We fit leak monitoring to liquid-cooled racks in data halls. We need a water leak sensing cable that lies on the floor round one rack and reports to the controller we already use.

1. Volume is 50,000 a year. The works cost, packed, should stay under 12 euros.
2. The maker is a cable assembly shop. It buys cable by the reel and cannot extrude. Its moulding tools open in two halves, without slides.
3. The sensing length must go once round a 600 by 1,200 mm rack with 1 m over: at least 4.6 m.
4. A puddle of mains water or water-glycol coolant, 2 mm deep and 30 mm across, must raise the alarm anywhere along the sensing length, whichever way up the cable lies. The alarm need only name the rack. Oil need not be sensed.
5. Lying on flat bare metal must not raise it.
6. The sensing length fits our floor clips, made for 6.0 mm round rope, within 0.2 mm. Its joints and ends must lie in a 15 mm gap.
7. The controller is up to 0.9 m away. Drips on that stretch must not raise the alarm.
8. The controller has two screw terminals for 0.2 to 1.5 mm2, stripped 6 to 8 mm. It applies up to 12 V, alternating in polarity, at no more than 1 mA. Dry, it must read 470 kilohm within 5%; below 100 kilohm it alarms. A cut anywhere must read as open.
9. Joints and ends of the sensing length: IP67, and a 50 N pull between the controller side and the sensing length.
10. Service from -10 to 60 C. Cable and mouldings to UL 94 V-0.
11. It must work again after being wiped dry, at least 20 times.
12. A technician replaces it with a small screwdriver while the rack runs.
13. A number and bar code, on a flat area of at least 40 by 12 mm, near the joint.
14. It is delivered in a bag 300 by 300 by 40 mm.

---

**What the puddle and the controller ask**

1. *Two conductors, no locating.* The alarm names only the rack, and the controller has two terminals. A four-core locating rope would add two cores with nowhere to connect, against a 12 euro aim. So two electrodes run the length of the rope, and water between them lowers the loop's resistance.

2. *The resistance sits at the far end.* A 470 kilohm, 1% chip resistor closes the loop there. Dry current is 12 V / 470,000 ohm = 26 microamperes. Placed near the controller, the resistor would hide a cut further along; at the far end, any cut opens the loop.

**A rope that works whichever way up it lies**

3. *Two lobes and two grooves.* The clips fix 6 mm. Two 3.6 mm lobes, centred 1.2 mm either side of the axis, span that circle. A 1.1 mm electrode lies in each groove, 1.25 mm from the axis. The web between the electrodes is 2 x (1.25 - 0.55) = 1.4 mm.

4. *The rope is twisted.* Untwisted, it could lie flat on both lobes. One electrode would then touch the metal floor, and the other would start 1.8 + 0.7 = 2.5 mm up, above a 2 mm puddle. Twisted, the rope rests on its 6 mm circle, and the lowest point of an electrode is 3 - 1.8 = 1.2 mm off the floor. That clears flat metal and still dips into 2 mm of water.

5. *The lay is 20 mm.* The two electrodes take turns at the bottom every 10 mm, so a 30 mm puddle always holds a low point of each. For tap water of about 20 ohm-metre, a path 10 mm long and 2 by 5 mm in section gives 20 x 0.010 / (0.002 x 0.005) = 20 kilohm, against an alarm level of 100. Softer water and the electrodes' jackets add to that, so it is only a first estimate.

6. *The copper wears a conductive polyethylene jacket.* Bare copper would corrode with repeated wetting. The jacket passes the small sensing current and keeps water off the 24 AWG core. The carrier is PVC.

**Getting to the controller without sensing on the way**

7. *A separate leader.* Sleeving the last metre of rope loses, because the grooves stay open beneath a round sleeve and water can run along them. A 4.5 mm PVC cable with two 20 AWG cores takes over instead. Its tinned tips are 1 mm across and 7.5 mm long, for the screw terminals. A plug would add cost and find no socket.

**Joining four wires inside 15 mm**

8. *A board between the poles.* The electrodes leave the carrier on opposite sides, so a 1.6 mm FR4 board slips between them, one pole on each face. With both poles on one face, two 2 mm pads kept 0.5 mm from the edges would fill the 5 mm width and leave no gap. The leader's cores lap the same faces from the other end.

9. *One outline for both boards.* Each is 8 x 5 mm, with ears that span 9 mm. At the far end, the resistor sits on top and a via, not drawn in the model, takes its other side to the electrode underneath. Sharing the outline saves a routing set-up.

**Keeping water out of the cut end**

10. *Two shots.* Water can creep along a groove to the carrier's cut end. There, each electrode's jacket runs free for 6 mm, and soft polyamide hot-melt, a thermoplastic elastomer, surrounds it. Hot-melt does not stick to untreated polyethylene, so the ends are plasma-treated first. One shot of TPU would meet the thin wires at full injection pressure. Hot-melt alone would leave the soft material as the worn skin. So hot-melt seals, and flame-retardant TPU protects and carries load.

11. *Diameters follow from the rope.* The rope is 6 mm; 1 mm of hot-melt over the lobes makes 8 mm; 1.5 mm of TPU makes 11 mm.

12. *The mouldings give the pull a way round the solder.* The splice grips 14 mm of twisted carrier, which cannot slide out straight, and 13 mm of leader jacket. Between the cables, the TPU sleeve has pi/4 x (11² - 8²) = 45 mm2, less about 7 mm2 for four pin pits. 50 N / 38 mm2 is about 1.3 MPa, low for TPU.

13. *Slotted necks.* Each cable leaves through an 8 mm neck with two rings of slots, 1.2 mm wide and set crosswise, so that it bends both ways. All the slots open along the tool's pull, so no slides are needed.

**How each piece is made at 50,000 a year**

- Rope and leader: bought by the reel and cut to 5.4 m and 1.1 m.
- Marks: a 5 mm band of black vinyl ink, stamped on the rope's lobes 300 + 23.5 = about 324 mm from each cut end, which is 300 mm from the moulding. The ink is not drawn in the model.
- Boards: routed from one panel. Wires are soldered by iron, the resistor by reflow.
- Premoulds: low-pressure insert moulding. The tool holds the board by its ears, which stand 0.5 mm out of the hot-melt.
- Overmoulds: insert moulding in two-plate tools parted through the axis. Eight 1 mm pins stand in seats in the premould and hold it on centre and lengthwise.
- Mould mouths: slit silicone bushes, because the twisted rope's angle there varies with its lay and steel cannot close on it.
- Label: PET film, kiss-cut with a steel-rule die, printed on the roll and wrapped by hand.
- Also bought: two 3.6 mm nylon cable ties and a twist tie.

**Order of assembly**

1. Cut rope and leader. Stamp the rope's two marks. Cut the carrier back 9.5 mm at both ends and bare 3.5 mm of each electrode. Strip and tin the leader.
2. Solder the splice board to the electrodes, then to the leader.
3. Solder the end board, with its resistor already on.
4. Measure the loop; wash off the flux; plasma-treat both ends.
5. Premould both ends, then overmould them. Trim the gates and measure again.
6. Wet a short length, confirm the alarm, and dry it.
7. Fit the label, coil the rope with two ties, and hank the leader.

**Check against the brief**

- Cost: not costed; parts and labour are to be priced at 50,000 a year before release. Reel-bought cable, one board outline, plain tools and no plug serve it.
- Shop limits: met; no extrusion and no slides.
- Sensing length: 5,400 - 2 x 23.5 = about 5,350 mm exposed, of which the 4,750 mm between the marks counts. That is enough if the rope is down on the floor by the marks, which is to be tested.
- Puddle: the electrodes reach it on the open floor, but not in a clip whose base lifts the rope more than 2 - 1.2 = 0.8 mm, so the clips are to be measured, and thinner ones asked for if need be; the alarm reading, above all with coolant, is to be tested. **Missed** beside the mouldings: an 11 mm barrel lifts the 6 mm rope 2.5 mm, until the rope comes down to the floor. So the rope carries a printed mark 300 mm from each moulding, and only the length between the marks counts as sensing, 5,350 - 2 x 300 = 4,750 mm, still over 4,600; that a clip close to each end brings the rope down to the floor by the marks is to be tested.
- Flat metal: met, with 1.2 mm clearance. A thin metal edge across a groove can reach an electrode, so the rope should be clipped clear of sheet edges.
- Clips and gap: gap met; 11 mm mouldings in 15 mm. The rope is 6.0 mm nominal; 5.8 to 6.2 mm must be agreed with its supplier and is to be checked on each reel.
- Reach: met; about 1.08 m from splice to tips. The leader has no exposed electrodes, so drips do not count.
- Terminals: size met; 20 AWG is 0.52 mm2, bared 7.5 mm. Solder can creep under a screw, so the hold on the tinned tips is to be tested; if it slackens, crimped ferrules must replace the tin.
- Dry reading and cut: cut met; the resistor is at the far end. Its 1% leaves 4% for leakage between the electrodes, which must stay above about 11 megohm, to be measured in damp air and at 60 C.
- IP67: to be tested by immersing first shots. It rests on the plasma-treated bond, and the pin pits leave hot-melt exposed. At least 1.7 mm of it still covers the metal there.
- 50 N pull: stress in the sleeve is low; the grip on both cables, and the share that the copper passes to the solder joints, are to be tested.
- Temperature and V-0: to be tested, including the thin neck walls. The electrodes' polyethylene burns unless it is a flame-retardant grade, which the rope's supplier must confirm.
- Twenty wettings: to be tested.
- Replacement: at the rack, two screws and the clips. **Missed** in unpacking: the coil's two nylon ties have to be cut, so twist ties must take their place. The controller shows a break during the exchange.
- Label: met; 44 x 13.5 mm, beside the splice.
- Bag: met; under 240 x 230 x 35 mm as tied.

design.py (build123d, millimetres) builds the pieces and their assembly, and ends with product, the parts list, where each made piece names the folder of its shop programs. Its other words: bodies: what moves as one, the first standing still; joins: how the copies of a body hold; flexible: thin and springy; cables: drawn only; order: each copy with the way it comes from, and how far; set: formed after fitting; in_place: wound, tied or threaded where it sits; yearly: how many are made in a year; spec: the ratings, loads, sizes and flows of such a product; tools: tool points with their payload.

FILE: design.py
import math

from build123d import *


# Sensing rope, cut to 5.4 m, of which the 4.75 m between two inked marks counts as sensing: a two-lobed carrier with an electrode in each groove, twisted left-handed.
# Water across the grooves joins the electrodes; dry, the current returns through the end resistor.
ROPE_D, LOBE_D, LAY = 6, 3.6, 20
LOBE_AT = (ROPE_D - LOBE_D) / 2
ELECTRODE_D, ELECTRODE_AT = 1.1, 1.25
WIRE_D = 0.5  # the electrode's 24 AWG core, its seven strands as one wire

# Leader, cut to 1.1 m; its tips suit screw terminals for 0.2 to 1.5 mm2
LEADER_D, CORE_D, CORE_AT = 4.5, 1.6, 0.85
CONDUCTOR_D = 1  # 20 AWG from tip to splice, its strands and the tin that fills them as one solid
LEADER_BEND, FREE_END_BEND, LEADER_BEND_R = 18, 35, 4 * LEADER_D  # degrees between splice and label and before the tails, and their radius
TIP_L, TIP_LAY = 7.5, 10

# Overmoulds: x runs inward from the mouth where the rope enters, and the mould opens along z
BARREL_D, END_L, SPLICE_L = 11, 32, 44
NECK_L, NECK_ROOT_D, NECK_MOUTH_D = 8, 9.8, 9
SLOT_W, SLOT_D, SLOT_XS, BRIDGE = 1.2, 7.2, (2.6, 5.6), 2
PIT_D, PIT_PITCH, PIT_SPAN = 1, 10, 5  # left by the pins that centre the premould
END_R, EDGE_R = 1, 0.4

# Inside the overmoulds, along the same x
COVER = 1.5
PREMOULD_D, PREMOULD_X = BARREL_D - 2 * COVER, NECK_L + COVER
SEAT_Z = 2.7  # the floors of the premould's seats for those pins
CARRIER_X = 14
CUT_END = Pos(CARRIER_X, 0, 0) * Rot(0, 0, 180)  # the rope runs back from here, where one electrode lies above the other
ROPE_TURN = 360 * CARRIER_X / LAY  # from there to the mouth
WATER_BLOCK = 6  # each electrode's jacket runs free so far, plasma-treated, with hot-melt bonded all round it
BOARD_X, BOARD_L, BOARD_W, BOARD_T, BOARD_R = CARRIER_X + WATER_BLOCK, 8, 5, 1.6, 0.5  # a board joins the wires, one pole on each face
EAR_L, EAR_SPAN = 3, PREMOULD_D + 1  # the first mould holds the board by its ears
BARE, PAD_W = 3.5, 2
JACKET_X = BOARD_X + BOARD_L + 3
RESISTOR_AT, RESISTOR_L, RESISTOR_W, RESISTOR_H = 2.5, 2, 1.25, 0.6  # size 0805, across the end board
BOARD = Pos(BOARD_X + BOARD_L / 2, 0, -BOARD_T / 2)
RESISTOR = BOARD * Pos(RESISTOR_AT, 0, BOARD_T) * Rot(0, 0, 90)

# Flag label: two leaves on a neck that wraps the leader
FLAG_X, FLAG_L, FLAG_W, FLAG_R, WRAP_W = 3.5, 44, 13.5, 2, 9.5
FILM_T, GLUE_T, FOLD_R, FOLD = 0.1, 0.04, 0.5, 80
WRAP_MID, FOLD_MID = (LEADER_D + FILM_T) / 2, FOLD_R + FILM_T / 2
COS, SIN = math.cos(math.radians(FOLD)), math.sin(math.radians(FOLD))
SLOPE_L = (WRAP_MID * (1 + COS) - FOLD_MID * (1 - COS) - FILM_T - GLUE_T) / SIN
FOLD_X = (WRAP_MID + FOLD_MID) * SIN + SLOPE_L * COS

# Ties
TIE_W, TIE_T = 3.6, 1.2
TOOTH_PITCH, NOTCH_W, NOTCH_H = 1, 0.8, 0.1  # the ratchet teeth as shallow notches in the strap's back
TIE_HEAD_L, TIE_HEAD_W, TIE_HEAD_H = 6.4, 6.2, 4.6
TWIST_TIE_D = 1.4

SPLICE = Pos(-49, 85, BARREL_D / 2) * Rot(0, 0, 175) * Pos(-SPLICE_L, 0, 0)
END_ROLL = 35
END = Pos(-48.5, 6, 26) * Rot(0, 0, 55) * Rot(0, 4, 0) * Rot(END_ROLL, 0, 0)
LEADER_OUT = SPLICE * Pos(SPLICE_L, LEADER_BEND_R, 0) * Rot(0, 0, LEADER_BEND) * Pos(WRAP_W + 1, -LEADER_BEND_R, 0)
LABEL = LEADER_OUT * Pos(-(WRAP_W + 1) / 2, 0, 0) * Rot(0, 0, -90)
COIL_START, STEPS = 30, 8  # clockwise from the splice
COIL_STEP = -360 / STEPS
COIL = [  # radius and height of the rope at each step, one turn a row
    (71.5, 3), (61.5, 4.2), (69, 3), (70, 3), (70, 3), (64.5, 5), (57, 9), (59.5, 5),
    (61.5, 3), (55.5, 4.5), (56, 3), (55.5, 3), (60.5, 3), (59, 4.2), (49, 3), (44, 6),
    (48, 4), (49.5, 4.5), (46, 3.5), (44.5, 3.5), (50.5, 7.5), (62.5, 12), (66, 8.5), (67, 3),
    (66.5, 6), (58.5, 9.5), (62.5, 5), (62, 3), (65.5, 7), (68.5, 10), (71.5, 6.5), (75, 10.5),
    (76.5, 7.5), (71.5, 10), (69.5, 8.5), (75, 10), (79, 10), (71, 4.5), (58, 3), (49, 3),
    (54, 4), (52.5, 9.5), (51, 6.5), (50, 5), (54.5, 3), (54, 7), (51, 9.5), (53, 8),
    (49, 9.5), (45.5, 8.5), (46, 10.5), (47.5, 11), (46, 11.5), (56.5, 12.5), (61.5, 13.5), (65, 9),
    (55.5, 11.5), (47.5, 14), (42.5, 16), (45, 18.5), (47, 20.5), (52, 16), (54.5, 14.5), (53.5, 14),
    (48.5, 16), (49, 19.5), (51, 16), (52, 15.5), (50.5, 15.5), (70.5, 15.5), (82, 13.5), (81, 15.5),
    (72, 12.5), (67.5, 5.5), (75.5, 3), (79, 3.5), (73.5, 9), (68, 22), (67.5, 18), (66.5, 16),
    (65.5, 15), (65, 13), (65.5, 13), (65, 8), (66.5, 16.5), (62.5, 22), (59, 19.5), (58, 18),
    (59, 16), (60, 17), (59.5, 20), (59, 19.5), (60.5, 22), (57, 20.5), (53, 20.5), (52.5, 20),
    (53.5, 19.5), (54.5, 16), (58, 14), (67, 15.5), (77, 15.5), (74.5, 10.5), (77, 8.5), (75.5, 18),
    (70.5, 19), (69, 17), (77.5, 11.5), (83, 10.5), (71, 25.5),
]
RIGHT_TIE, LEFT_TIE, TIE_AT = 1, 5, 60  # the steps of each turn at which it is tied, and the ties' radius
HANK = [  # the leader, from the label through four loops to its free end
    (-77, 77, 6.5), (-92, 64, 8.5), (-100.5, 45.5, 11.5), (-104, 24.5, 15), (-105, 8, 14.5),
    (-103, -2.5, 12), (-92, -21.5, 18), (-85, -34.5, 17), (-85.5, -36.5, 13), (-87.5, -36, 9.5), (-97.5, -22, 7.5),
    (-108, -5, 8.5), (-123.5, 17, 12), (-132, 35.5, 12), (-127.5, 46.5, 9), (-115, 42, 2.5), (-102, 21.5, 7.5),
    (-94.5, 1.5, 6.5), (-83, -18.5, 2.5), (-73, -41.5, 2.5), (-77, -47.5, 2.5), (-87.5, -46, 2.5), (-100, -23.5, 2.5),
    (-110.5, -6, 5), (-129, 18, 7), (-137, 34, 7), (-133, 39.5, 7), (-118.5, 33.5, 5.5), (-105.5, 16, 10.5),
    (-98.5, -0.5, 11), (-86.5, -22.5, 15.5), (-78, -42.5, 17.5), (-81.5, -48.5, 11.5), (-87.5, -46, 7.5), (-99, -24.5, 12),
    (-112, -7, 10), (-132, 15, 9), (-142.5, 32.5, 5), (-135.5, 45, 5), (-122, 41, 3), (-106.5, 21.5, 4.5),
    (-101.5, -2, 7.5), (-91, -20, 6.5), (-77, -33, 6), (-80, -40, 4), (-85, -41, 3), (-95, -22.5, 2.5),
    (-106.5, -4.5, 3.5), (-125.5, 15, 2.5), (-138, 27, 2.5), (-132.5, 34.5, 2.5), (-122.5, 31, 3), (-109, 12.5, 2.5),
    (-99.5, -1, 3.5), (-87, -19, 10), (-77, -33.5, 10.5), (-74.5, -51.5, 5.5),
]
FREE_END = Pos(-75, -64.5, LEADER_D / 2) * Rot(0, 0, -90)
TAILS = [  # red and black: a point half way, the end of the insulation, and the heading of the tip
    ((-88, -82, 2), (-96, -85, CORE_D / 2), 201),
    ((-89, -80.2, 1), (-98.5, -83.2, CORE_D / 2), 196),
]
HANK_TIE = Pos(-104, -3, 0) * Rot(0, 0, 25)  # the twist tie's loop, knot and ends lie about this place
TWIST_TIE_LOOP = [(0, -1, 15), (6.5, -0.5, 14), (10.5, 0, 11), (13.4, 0, 6.5), (10.5, 0, 2.8), (5, 0, 0.9), (1, 0, 0.8), (-3, 0, 0.9),
                  (-9, -0.5, 2.7), (-11.3, -1, 7), (-11.7, -1.3, 11), (-8.8, -1.8, 13.5)]
KNOT, KNOT_WAY, KNOT_L = (-5, -2.8, 15.8), (3, -4, 1), 5
TWIST_TIE_ENDS = [[(0, -7.3, 17.3), (0.8, -9, 17.3), (0, -11.5, 17), (-0.8, -14, 16.5)], [(-2.6, -8.8, 16.3), (-2.3, -11, 15)]]

SIDES = [Rot(0, 0, 0), Rot(180, 0, 0)]


def heading(place):
    return place.x_axis.direction


def twisted(section, length, lay=LAY):
    """A section drawn on the YZ plane, run along x with a left-hand twist."""
    with BuildPart() as solid:
        with BuildLine():
            Helix(lay, length + 1, ELECTRODE_AT, direction=(1, 0, 0), lefthand=True)
        sweep(section, is_frenet=True)
        split(bisect_by=Plane.YZ.offset(length), keep=Keep.BOTTOM)
    return solid.part


def turned(outline):
    """A solid of revolution about x, from (x, diameter) corners."""
    with BuildPart() as solid:
        with BuildSketch():
            Polygon(*[(x, d / 2) for x, d in outline], align=None)
        revolve(axis=Axis.X)
    return solid.part


def rope_section(electrodes):
    with BuildSketch(Plane.YZ) as section:
        with GridLocations(2 * LOBE_AT, 0, 2, 1):
            Circle(LOBE_D / 2)
        with GridLocations(0, 2 * ELECTRODE_AT, 1, 2):
            Circle(ELECTRODE_D / 2, mode=electrodes)
    return section.sketch


def joint_section(x, wire_d, wire_at):
    """A bared wire over the board, and the solder that joins it to its pad, as one"""
    with BuildSketch(Plane.YZ.offset(x)) as section:
        Polygon((-PAD_W / 2, BOARD_T / 2), (PAD_W / 2, BOARD_T / 2), (wire_d / 3, wire_at), (-wire_d / 3, wire_at), align=None)
        with Locations((0, wire_at)):
            Circle(wire_d / 2)
    return section.sketch


def make_carrier_end():
    """The length that is moulded in: its twist keys it against a pull."""
    return CUT_END * twisted(rope_section(Mode.SUBTRACT), CARRIER_X)


def make_electrode_end():
    """It leaves the carrier straight; its jacket stops against the board's edge, and its bared end lies on the pad."""
    with BuildSketch(Plane.YZ) as section, Locations((0, ELECTRODE_AT)):
        Circle(ELECTRODE_D / 2)
    with BuildPart() as electrode:  # copper and conductive jacket as one solid
        add(CUT_END * twisted(section.sketch, CARRIER_X))
        extrude(electrode.faces().sort_by(Axis.X)[-1], amount=WATER_BLOCK)
        extrude(joint_section(BOARD_X, WIRE_D, ELECTRODE_AT), amount=BARE)
    return electrode.part


def leader_run(z):
    """A line in the leader, z above its middle: out of the splice, round a slight bend and through the label."""
    with BuildLine() as run:
        inside = Line((JACKET_X, 0), (SPLICE_L, 0))
        bend = JernArc(inside @ 1, inside % 1, LEADER_BEND_R, LEADER_BEND)
        PolarLine(bend @ 1, WRAP_W + 1, LEADER_BEND)
    return Pos(0, 0, z) * run.wire()


def leader_section(x):
    with BuildSketch(Plane.YZ.offset(x)) as section:
        Circle(LEADER_D / 2)
        with GridLocations(0, 2 * CORE_AT, 1, 2):
            Circle(CORE_D / 2, mode=Mode.SUBTRACT)
    return section.sketch


def make_leader_jacket():
    with BuildPart() as jacket:
        sweep(leader_section(JACKET_X), path=leader_run(0))
    return jacket.part


def make_leader_end():
    """The jacket's free end, by which the tails are put into their terminals and pulled out."""
    with BuildPart() as jacket:
        revolve(leader_section(0), Axis((0, -LEADER_BEND_R, 0), (0, 0, -1)), FREE_END_BEND)
    return jacket.part


def make_core(side):
    """A leader core, spread from the jacket to its face of the board and bared there."""
    edge, conductor_at = BOARD_X + BOARD_L, (BOARD_T + CONDUCTOR_D) / 2
    near, far = Vector(edge, 0, conductor_at), Vector(JACKET_X - 0.3, 0, CORE_AT)
    with BuildPart() as core:  # copper and insulation as one solid
        with BuildLine():
            arc = TangentArc(near, (near + far) / 2, tangent=(1, 0))
            TangentArc(arc @ 1, far, tangent=arc % 1)
            Line(far, (JACKET_X, 0, CORE_AT))
            add(leader_run(CORE_AT))
        with BuildSketch(Plane.YZ.offset(edge)), Locations((0, conductor_at)):
            Circle(CORE_D / 2)
        sweep()
        extrude(joint_section(edge, CONDUCTOR_D, conductor_at), amount=-BARE)
    return core.part if side > 0 else core.part.mirror(Plane.XY)


def make_tinned_tip():
    with BuildSketch(Plane.YZ) as strands:
        Circle(CONDUCTOR_D / 3)
        with PolarLocations(CONDUCTOR_D / 4, 4):
            Circle(CONDUCTOR_D / 4)
    return twisted(strands.sketch, TIP_L, TIP_LAY)


def paddle_card():
    """A bare board that slips between the two poles; the splice and the end have the same outline."""
    with BuildPart() as board:
        with BuildSketch() as outline:
            Rectangle(BOARD_L, BOARD_W)
            Rectangle(EAR_L, EAR_SPAN)
            fillet(outline.vertices(), BOARD_R)
        extrude(amount=BOARD_T)
    return board.part


def make_splice_board():
    return paddle_card()


def make_end_board():
    return paddle_card()


def make_resistor():
    with BuildPart() as resistor:
        Box(RESISTOR_L, RESISTOR_W, RESISTOR_H, align=(Align.CENTER, Align.CENTER, Align.MIN))
    return resistor.part


def wiring(splice):
    """All that is laid in the mould before the first shot, with a lay's length of cable outside each mouth."""
    with BuildPart() as wires:
        add(CUT_END * twisted(rope_section(Mode.ADD), CARRIER_X + LAY))
        with BuildSketch(Plane.YZ.offset(CARRIER_X)), GridLocations(0, 2 * ELECTRODE_AT, 1, 2):
            Circle(ELECTRODE_D / 2)
        extrude(amount=WATER_BLOCK)
        for side in SIDES:
            extrude(side * joint_section(BOARD_X, WIRE_D, ELECTRODE_AT), amount=BARE)
        add(BOARD * paddle_card())
        if splice:
            add([make_core(1), make_core(-1)])
            split(bisect_by=Plane.YZ.offset(JACKET_X), keep=Keep.BOTTOM)
            with BuildSketch(Plane.YZ.offset(JACKET_X)):
                Circle(LEADER_D / 2)
            extrude(amount=SPLICE_L + LAY - JACKET_X)
        else:
            add(RESISTOR * make_resistor())
    return wires.part


def barrel_end(splice):
    return SPLICE_L - NECK_L if splice else END_L


def premould_form(splice):
    """A slug of hot-melt that seals the joints, with a seat for each pin of the second mould."""
    end = barrel_end(splice) - COVER
    with BuildPart() as form:
        add(turned([(PREMOULD_X, 0), (PREMOULD_X, PREMOULD_D), (end, PREMOULD_D), (end, 0)]))
        if not splice:
            fillet(form.edges().filter_by(GeomType.CIRCLE).sort_by(Axis.X)[-1], 2 * EDGE_R)
        with Locations(*SIDES), Locations(((PREMOULD_X + end) / 2, 0, SEAT_Z)), GridLocations(PIT_PITCH, PIT_SPAN, 2, 2):
            Cylinder(PIT_D / 2, COVER, align=(Align.CENTER, Align.CENTER, Align.MIN), mode=Mode.SUBTRACT)
    return form.part


def overmould_form(splice):
    """The barrel, with a slotted neck wherever a cable leaves it."""
    shoulder = barrel_end(splice)
    with BuildPart() as neck:
        add(turned([(0, 0), (0, NECK_MOUTH_D), (NECK_L, NECK_ROOT_D), (NECK_L, 0)]))
        fillet(neck.edges().sort_by(Axis.X)[0], EDGE_R)
        for x, turn in zip(SLOT_XS, (0, 90)):
            with BuildSketch(Plane.YZ.offset(x)):
                Circle(BARREL_D / 2)
                Circle(SLOT_D / 2, mode=Mode.SUBTRACT)
                Rectangle(2 * BARREL_D, BRIDGE, rotation=turn, mode=Mode.SUBTRACT)
            extrude(amount=SLOT_W / 2, both=True, mode=Mode.SUBTRACT)
    with BuildPart() as form:
        add(turned([(NECK_L, 0), (NECK_L, BARREL_D), (shoulder, BARREL_D), (shoulder, 0)]))
        fillet(form.edges().filter_by(GeomType.CIRCLE).sort_by(Axis.X)[-1], EDGE_R if splice else END_R)
        fillet(form.edges().filter_by(GeomType.CIRCLE).sort_by(Axis.X)[0], EDGE_R)
        add(neck.part)
        if splice:
            add(mirror(neck.part, Plane.YZ.offset(SPLICE_L / 2), mode=Mode.PRIVATE))
        with Locations(((NECK_L + shoulder) / 2, 0)), GridLocations(PIT_PITCH, PIT_SPAN, 2, 2):
            Cylinder(PIT_D / 2, BARREL_D, mode=Mode.SUBTRACT)
    return form.part


def make_premould(splice):
    with BuildPart() as premould:
        add(premould_form(splice))
        add(wiring(splice), mode=Mode.SUBTRACT)
    return premould.part


def make_overmould(splice):
    with BuildPart() as overmould:
        add(overmould_form(splice))
        add(premould_form(splice), mode=Mode.SUBTRACT)
        add(wiring(splice), mode=Mode.SUBTRACT)
    return overmould.part


def make_splice_premould():
    return make_premould(splice=True)


def make_end_premould():
    return make_premould(splice=False)


def make_splice_overmould():
    return make_overmould(splice=True)


def make_end_overmould():
    return make_overmould(splice=False)


def make_label():
    """The leader runs along y. One leaf lies flat under it; the other is wrapped round it and stuck down on the first."""
    with BuildPart() as label:
        with BuildSketch(Plane.XZ):
            with BuildLine():
                leaf = Line((FLAG_X + FLAG_L, -WRAP_MID), (0, -WRAP_MID))
                wrap = JernArc(leaf @ 1, leaf % 1, WRAP_MID, -180 - FOLD)
                slope = PolarLine(wrap @ 1, SLOPE_L, -FOLD)
                fold = JernArc(slope @ 1, slope % 1, FOLD_MID, FOLD)
                PolarLine(fold @ 1, FLAG_X + FLAG_L - FOLD_X, 0)
                offset(amount=FILM_T / 2)
            make_face()
        extrude(amount=FLAG_W, both=True)
        with BuildSketch():
            with Locations((FLAG_X + FLAG_L / 2, 0)):
                RectangleRounded(FLAG_L, FLAG_W, FLAG_R)
            Rectangle(4 * FLAG_X, WRAP_W)
        extrude(amount=LEADER_D, both=True, mode=Mode.INTERSECT)
    return label.part


def make_cable_tie(step):
    """Drawn tight round the turns of the coil at that step; its head faces the middle, and its tail is cut flush."""
    turns = [(radius - TIE_AT, height) for radius, height in COIL[step::STEPS]]
    outermost = dict.fromkeys(max(turns, key=lambda turn: heading(Rot(0, 0, a)).dot(Vector(turn))) for a in range(0, 360, 5))
    radius, height = min(turns)
    with BuildPart() as tie:
        with BuildSketch(Plane.XZ):
            bundle = Polygon(*outermost, align=None)
            back = offset(amount=ROPE_D / 2 + TIE_T).wire()
            offset(bundle, amount=ROPE_D / 2, mode=Mode.SUBTRACT)
            teeth = round(back.length / TOOTH_PITCH)
            with Locations(*[Pos(back @ (k / teeth)) * Rot(0, 0, back.tangent_angle_at(k / teeth)) for k in range(teeth)]):
                Polygon((-NOTCH_W / 2, 0), (0, -NOTCH_H), (NOTCH_W / 2, 0), (0, NOTCH_H), mode=Mode.SUBTRACT)
        extrude(amount=TIE_W / 2, both=True)
        with BuildSketch(Plane.YZ.offset(radius - ROPE_D / 2)), Locations((0, height)):
            RectangleRounded(TIE_HEAD_W, TIE_HEAD_L, TIE_T)
        extrude(amount=-TIE_HEAD_H)
        fillet(tie.faces().sort_by(Axis.X)[0].edges(), EDGE_R)
        with BuildSketch(Plane.YZ.offset(radius - ROPE_D / 2 - TIE_HEAD_H)), Locations((0, height)):
            Rectangle(TIE_W + 0.6, 2 * TIE_T)
            Rectangle(TIE_W, TIE_T, mode=Mode.SUBTRACT)
        extrude(amount=TIE_T, mode=Mode.SUBTRACT)
    return tie.part


def make_twist_tie():
    """One wire: round the hank, then once round itself."""
    knot = Plane(KNOT, z_dir=KNOT_WAY, x_dir=Vector(0, 0, 1).cross(Vector(KNOT_WAY))).location
    first, second = [[(knot * Rot(0, 0, start + 360 * k / 6) * Pos(0.6 * TWIST_TIE_D, 0, KNOT_L * k / 6)).position for k in range(7)] for start in (0, 180)]
    with BuildPart() as tie:
        with BuildLine():
            wire = Spline(*TWIST_TIE_ENDS[0][::-1], *first[::-1], *TWIST_TIE_LOOP, *second, *TWIST_TIE_ENDS[1])
        with BuildSketch(wire ^ 0):
            Circle(TWIST_TIE_D / 2)
        sweep()
    return tie.part


def mark(at, way):
    return ["cable", [round(v, 2) for v in at], [round(v, 3) for v in way.normalized()]]


def strand(path, steps, across=0, up=0, start=0, twist=0):
    """The marks of a cable that runs beside the path, and turns about it from start by so many degrees in all."""
    marks, rate = [], math.radians(twist) / path.length
    for k in range(steps + 1):
        along = path % (k / steps)
        side = Vector(0, 0, 1).cross(along).normalized()
        out = (side * across + along.cross(side) * up).rotate(Axis((0, 0, 0), along), start + twist * k / steps)
        marks.append(mark(path @ (k / steps) + out, along + along.cross(out) * rate))
    return marks


# The prepared ends of rope and leader are pieces; between them they run along these two lines.
coil = [Vector(radius, 0, height).rotate(Axis.Z, COIL_START + COIL_STEP * k) for k, (radius, height) in enumerate(COIL)]
rope = Spline(SPLICE.position, *coil, END.position, tangents=(-heading(SPLICE), heading(END)), tangent_scalars=(1, 1)).edge()
leader = Spline(LEADER_OUT.position, *HANK, FREE_END.position, tangents=(heading(LEADER_OUT), heading(FREE_END)), tangent_scalars=(1, 1)).edge()
LAYS = round(rope.length / LAY)
ROPE_TWIST, LEADER_STEPS = (END_ROLL + 2 * ROPE_TURN) % 180 - 360 * LAYS, round(leader.length / 4)
JACKET_END = FREE_END * Pos(0, -LEADER_BEND_R) * Rot(0, 0, -FREE_END_BEND) * Pos(0, LEADER_BEND_R)
TIPS = [Pos(end) * Rot(0, 0, way) for _, end, way in TAILS]

if __name__ == "__main__":
    carrier, electrode, tip = make_carrier_end(), make_electrode_end(), make_tinned_tip()
    assembly = Compound(children=[
        SPLICE * make_splice_overmould(),  # Splice overmould-1
        END * make_end_overmould(),  # End overmould-1
        SPLICE * make_splice_premould(),  # Splice premould-1
        END * make_end_premould(),  # End premould-1
        *[place * carrier for place in (SPLICE, END)],  # Carrier end
        *[place * side * electrode for place in (SPLICE, END) for side in SIDES],  # Electrode end
        SPLICE * BOARD * make_splice_board(),  # Splice board-1
        END * BOARD * make_end_board(),  # End board-1
        END * RESISTOR * make_resistor(),  # End resistor-1
        SPLICE * make_leader_jacket(),  # Leader jacket-1
        SPLICE * make_core(1),  # Red core-1
        SPLICE * make_core(-1),  # Black core-1
        FREE_END * make_leader_end(),  # Leader end-1
        *[place * tip for place in TIPS],  # Tinned tip
        LABEL * make_label(),  # Label-1
        Rot(0, 0, COIL_START + COIL_STEP * RIGHT_TIE) * Pos(TIE_AT, 0, 0) * make_cable_tie(RIGHT_TIE),  # Right cable tie-1
        Rot(0, 0, COIL_START + COIL_STEP * LEFT_TIE) * Pos(TIE_AT, 0, 0) * make_cable_tie(LEFT_TIE),  # Left cable tie-1
        HANK_TIE * make_twist_tie(),  # Twist tie-1
    ])

YELLOW, RED, BLACK = "#f7d200 plastic", "#cc1028 plastic", "black plastic"
ROPE = "water leak sensing rope 6 mm, two electrodes, by the metre"
LEADER = "PVC cable 2 x 20 AWG, 4.5 mm, by the metre"
CABLE_TIE = {"bought": "cable tie 3.6 x 140, nylon, 180 N", "material": "pa66", "finish": "natural white nylon", "grams": 0.6, "flexible": True}
ROPE_START = ["Carrier end-1", "Electrode end-1", "Electrode end-2"]
ROPE_END = ["Carrier end-2", "Electrode end-3", "Electrode end-4"]
LEADER_START = ["Leader jacket-1", "Red core-1", "Black core-1"]

product = {
    "name": "Water leak sensing cable",
    "yearly": 50000,
    "pieces": {
        # The overmoulds are of a flame-retardant grade, and the premoulds of soft polyamide hot-melt
        "Splice overmould": {"folder": "splice_overmould", "material": "TPU", "finish": YELLOW},
        "End overmould": {"folder": "end_overmould", "material": "TPU", "finish": YELLOW},
        "Splice premould": {"folder": "splice_premould", "material": "TPE", "finish": "#e6dcae plastic"},
        "End premould": {"folder": "end_premould", "material": "TPE", "finish": "#e6dcae plastic"},
        "Splice board": {"folder": "splice_board", "material": "FR4", "finish": "FR4"},
        "End board": {"folder": "end_board", "material": "FR4", "finish": "FR4"},
        "Label": {"folder": "label", "material": "PET", "finish": YELLOW, "flexible": True, "set": True},
        # These seven are the ends of one rope and one leader. Electrodes are copper in conductive PE, cores copper in PVC
        "Carrier end": {"bought": ROPE, "material": "PVC", "finish": YELLOW},
        "Electrode end": {"bought": ROPE, "material": "copper", "finish": BLACK, "grams": 0.05},
        "Leader jacket": {"bought": LEADER, "material": "PVC", "finish": YELLOW},
        "Leader end": {"bought": LEADER, "material": "PVC", "finish": YELLOW},
        "Red core": {"bought": LEADER, "material": "copper", "finish": RED, "grams": 0.2},
        "Black core": {"bought": LEADER, "material": "copper", "finish": BLACK, "grams": 0.2},
        "Tinned tip": {"bought": LEADER, "material": "copper", "finish": "tin"},
        "End resistor": {"bought": "chip resistor 0805, 470k 1%, 0.125 W", "material": "ceramic", "finish": BLACK, "grams": 0.005},
        "Right cable tie": CABLE_TIE,
        "Left cable tie": CABLE_TIE,
        "Twist tie": {"bought": "twist tie 1.4 x 100, PVC on steel wire", "material": "PVC", "finish": BLACK, "grams": 0.3, "flexible": True},  # coat and wire as one
    },
    "bodies": {"cable": []},
    "joins": [  # soft solder: the wires lapped on their pads with the iron, the resistor by reflow
        *[["Splice board-1", wire, "solder"] for wire in ("Electrode end-1", "Electrode end-2", "Red core-1", "Black core-1")],
        *[["End board-1", part, "solder"] for part in ("Electrode end-3", "Electrode end-4", "End resistor-1")],
        *[["Splice premould-1", insert, "overmould"] for insert in (*ROPE_START, *LEADER_START, "Splice board-1")],
        *[["End premould-1", insert, "overmould"] for insert in (*ROPE_END, "End board-1", "End resistor-1")],
        *[["Splice overmould-1", insert, "overmould"] for insert in (*ROPE_START, "Leader jacket-1", "Splice premould-1", "Splice board-1")],
        *[["End overmould-1", insert, "overmould"] for insert in (*ROPE_END, "End premould-1", "End board-1")],
        ["Label-1", "Leader jacket-1", "glue"],
    ],
    "cables": [
        *[{"d": LOBE_D, "finish": YELLOW, "through": strand(rope, 3 * LAYS, across=s * LOBE_AT, start=-ROPE_TURN, twist=ROPE_TWIST)} for s in (1, -1)],
        *[{"d": ELECTRODE_D, "finish": BLACK, "through": strand(rope, 3 * LAYS, up=s * ELECTRODE_AT, start=-ROPE_TURN, twist=ROPE_TWIST)} for s in (1, -1)],
        {"d": LEADER_D, "finish": YELLOW, "through": strand(leader, LEADER_STEPS)},
        *[{"d": CORE_D, "finish": colour, "through": [*strand(leader, LEADER_STEPS, up=s * CORE_AT), mark(JACKET_END.position + (0, 0, s * CORE_AT), heading(JACKET_END)),
                                                     mark(middle, Vector(end) - JACKET_END.position), mark(end, heading(place))]}
          for s, colour, (middle, end, _), place in zip((1, -1), (RED, BLACK), TAILS, TIPS)],
    ],
    "order": [
        {"put": ["Carrier end-1", "Carrier end-2"]},
        *[{"put": [f"Electrode end-{n}"], "in_place": "wound"} for n in (1, 2, 3, 4)],  # the rope comes with them laid in
        {"put": ["Splice board-1"], "from": list(heading(SPLICE)), "travel": 10},
        {"put": [*LEADER_START, "Leader end-1", "Tinned tip-1", "Tinned tip-2"], "from": list(heading(SPLICE)), "travel": 10},
        {"group": "terminator", "steps": [{"put": ["End board-1"]}, {"put": ["End resistor-1"], "from": list(END.z_axis.direction), "travel": 4}]},
        {"put": ["@terminator"], "from": list(heading(END)), "travel": 10},
        # The mouldings are not put on, but shot in place
        {"put": ["Splice premould-1", "End premould-1"], "from": [0, 0, 1], "travel": 20},
        {"put": ["Splice overmould-1", "End overmould-1"], "from": [0, 0, 1], "travel": 20},
        {"put": ["Label-1"], "from": [0, 0, -1], "travel": 10},
        {"put": ["Right cable tie-1", "Left cable tie-1", "Twist tie-1"], "in_place": "tied"},
    ],
    "spec": {
        "volts": 12, "watts": 0.012,  # wet, at the controller's limit of 1 mA
        "ip": 67,  # the mouldings only: the rope is meant to get wet, and the tails are bare
        "grams": 190,  # of which about 150 are rope and 30 leader
        "loads": [{"on": "Leader jacket-1", "newtons": 50, "way": list(heading(SPLICE))}],  # a pull between leader and rope
        "amps": {f"Electrode end-{n}": 0.001 for n in (1, 2, 3, 4)},
        "mates": [["Tinned tip-1", "screw terminal 0.2 to 1.5 mm2"]],
        "swap": {"pull": list(-heading(TIPS[0])), "grip": "Leader end-1", "tools": True},
    },
}
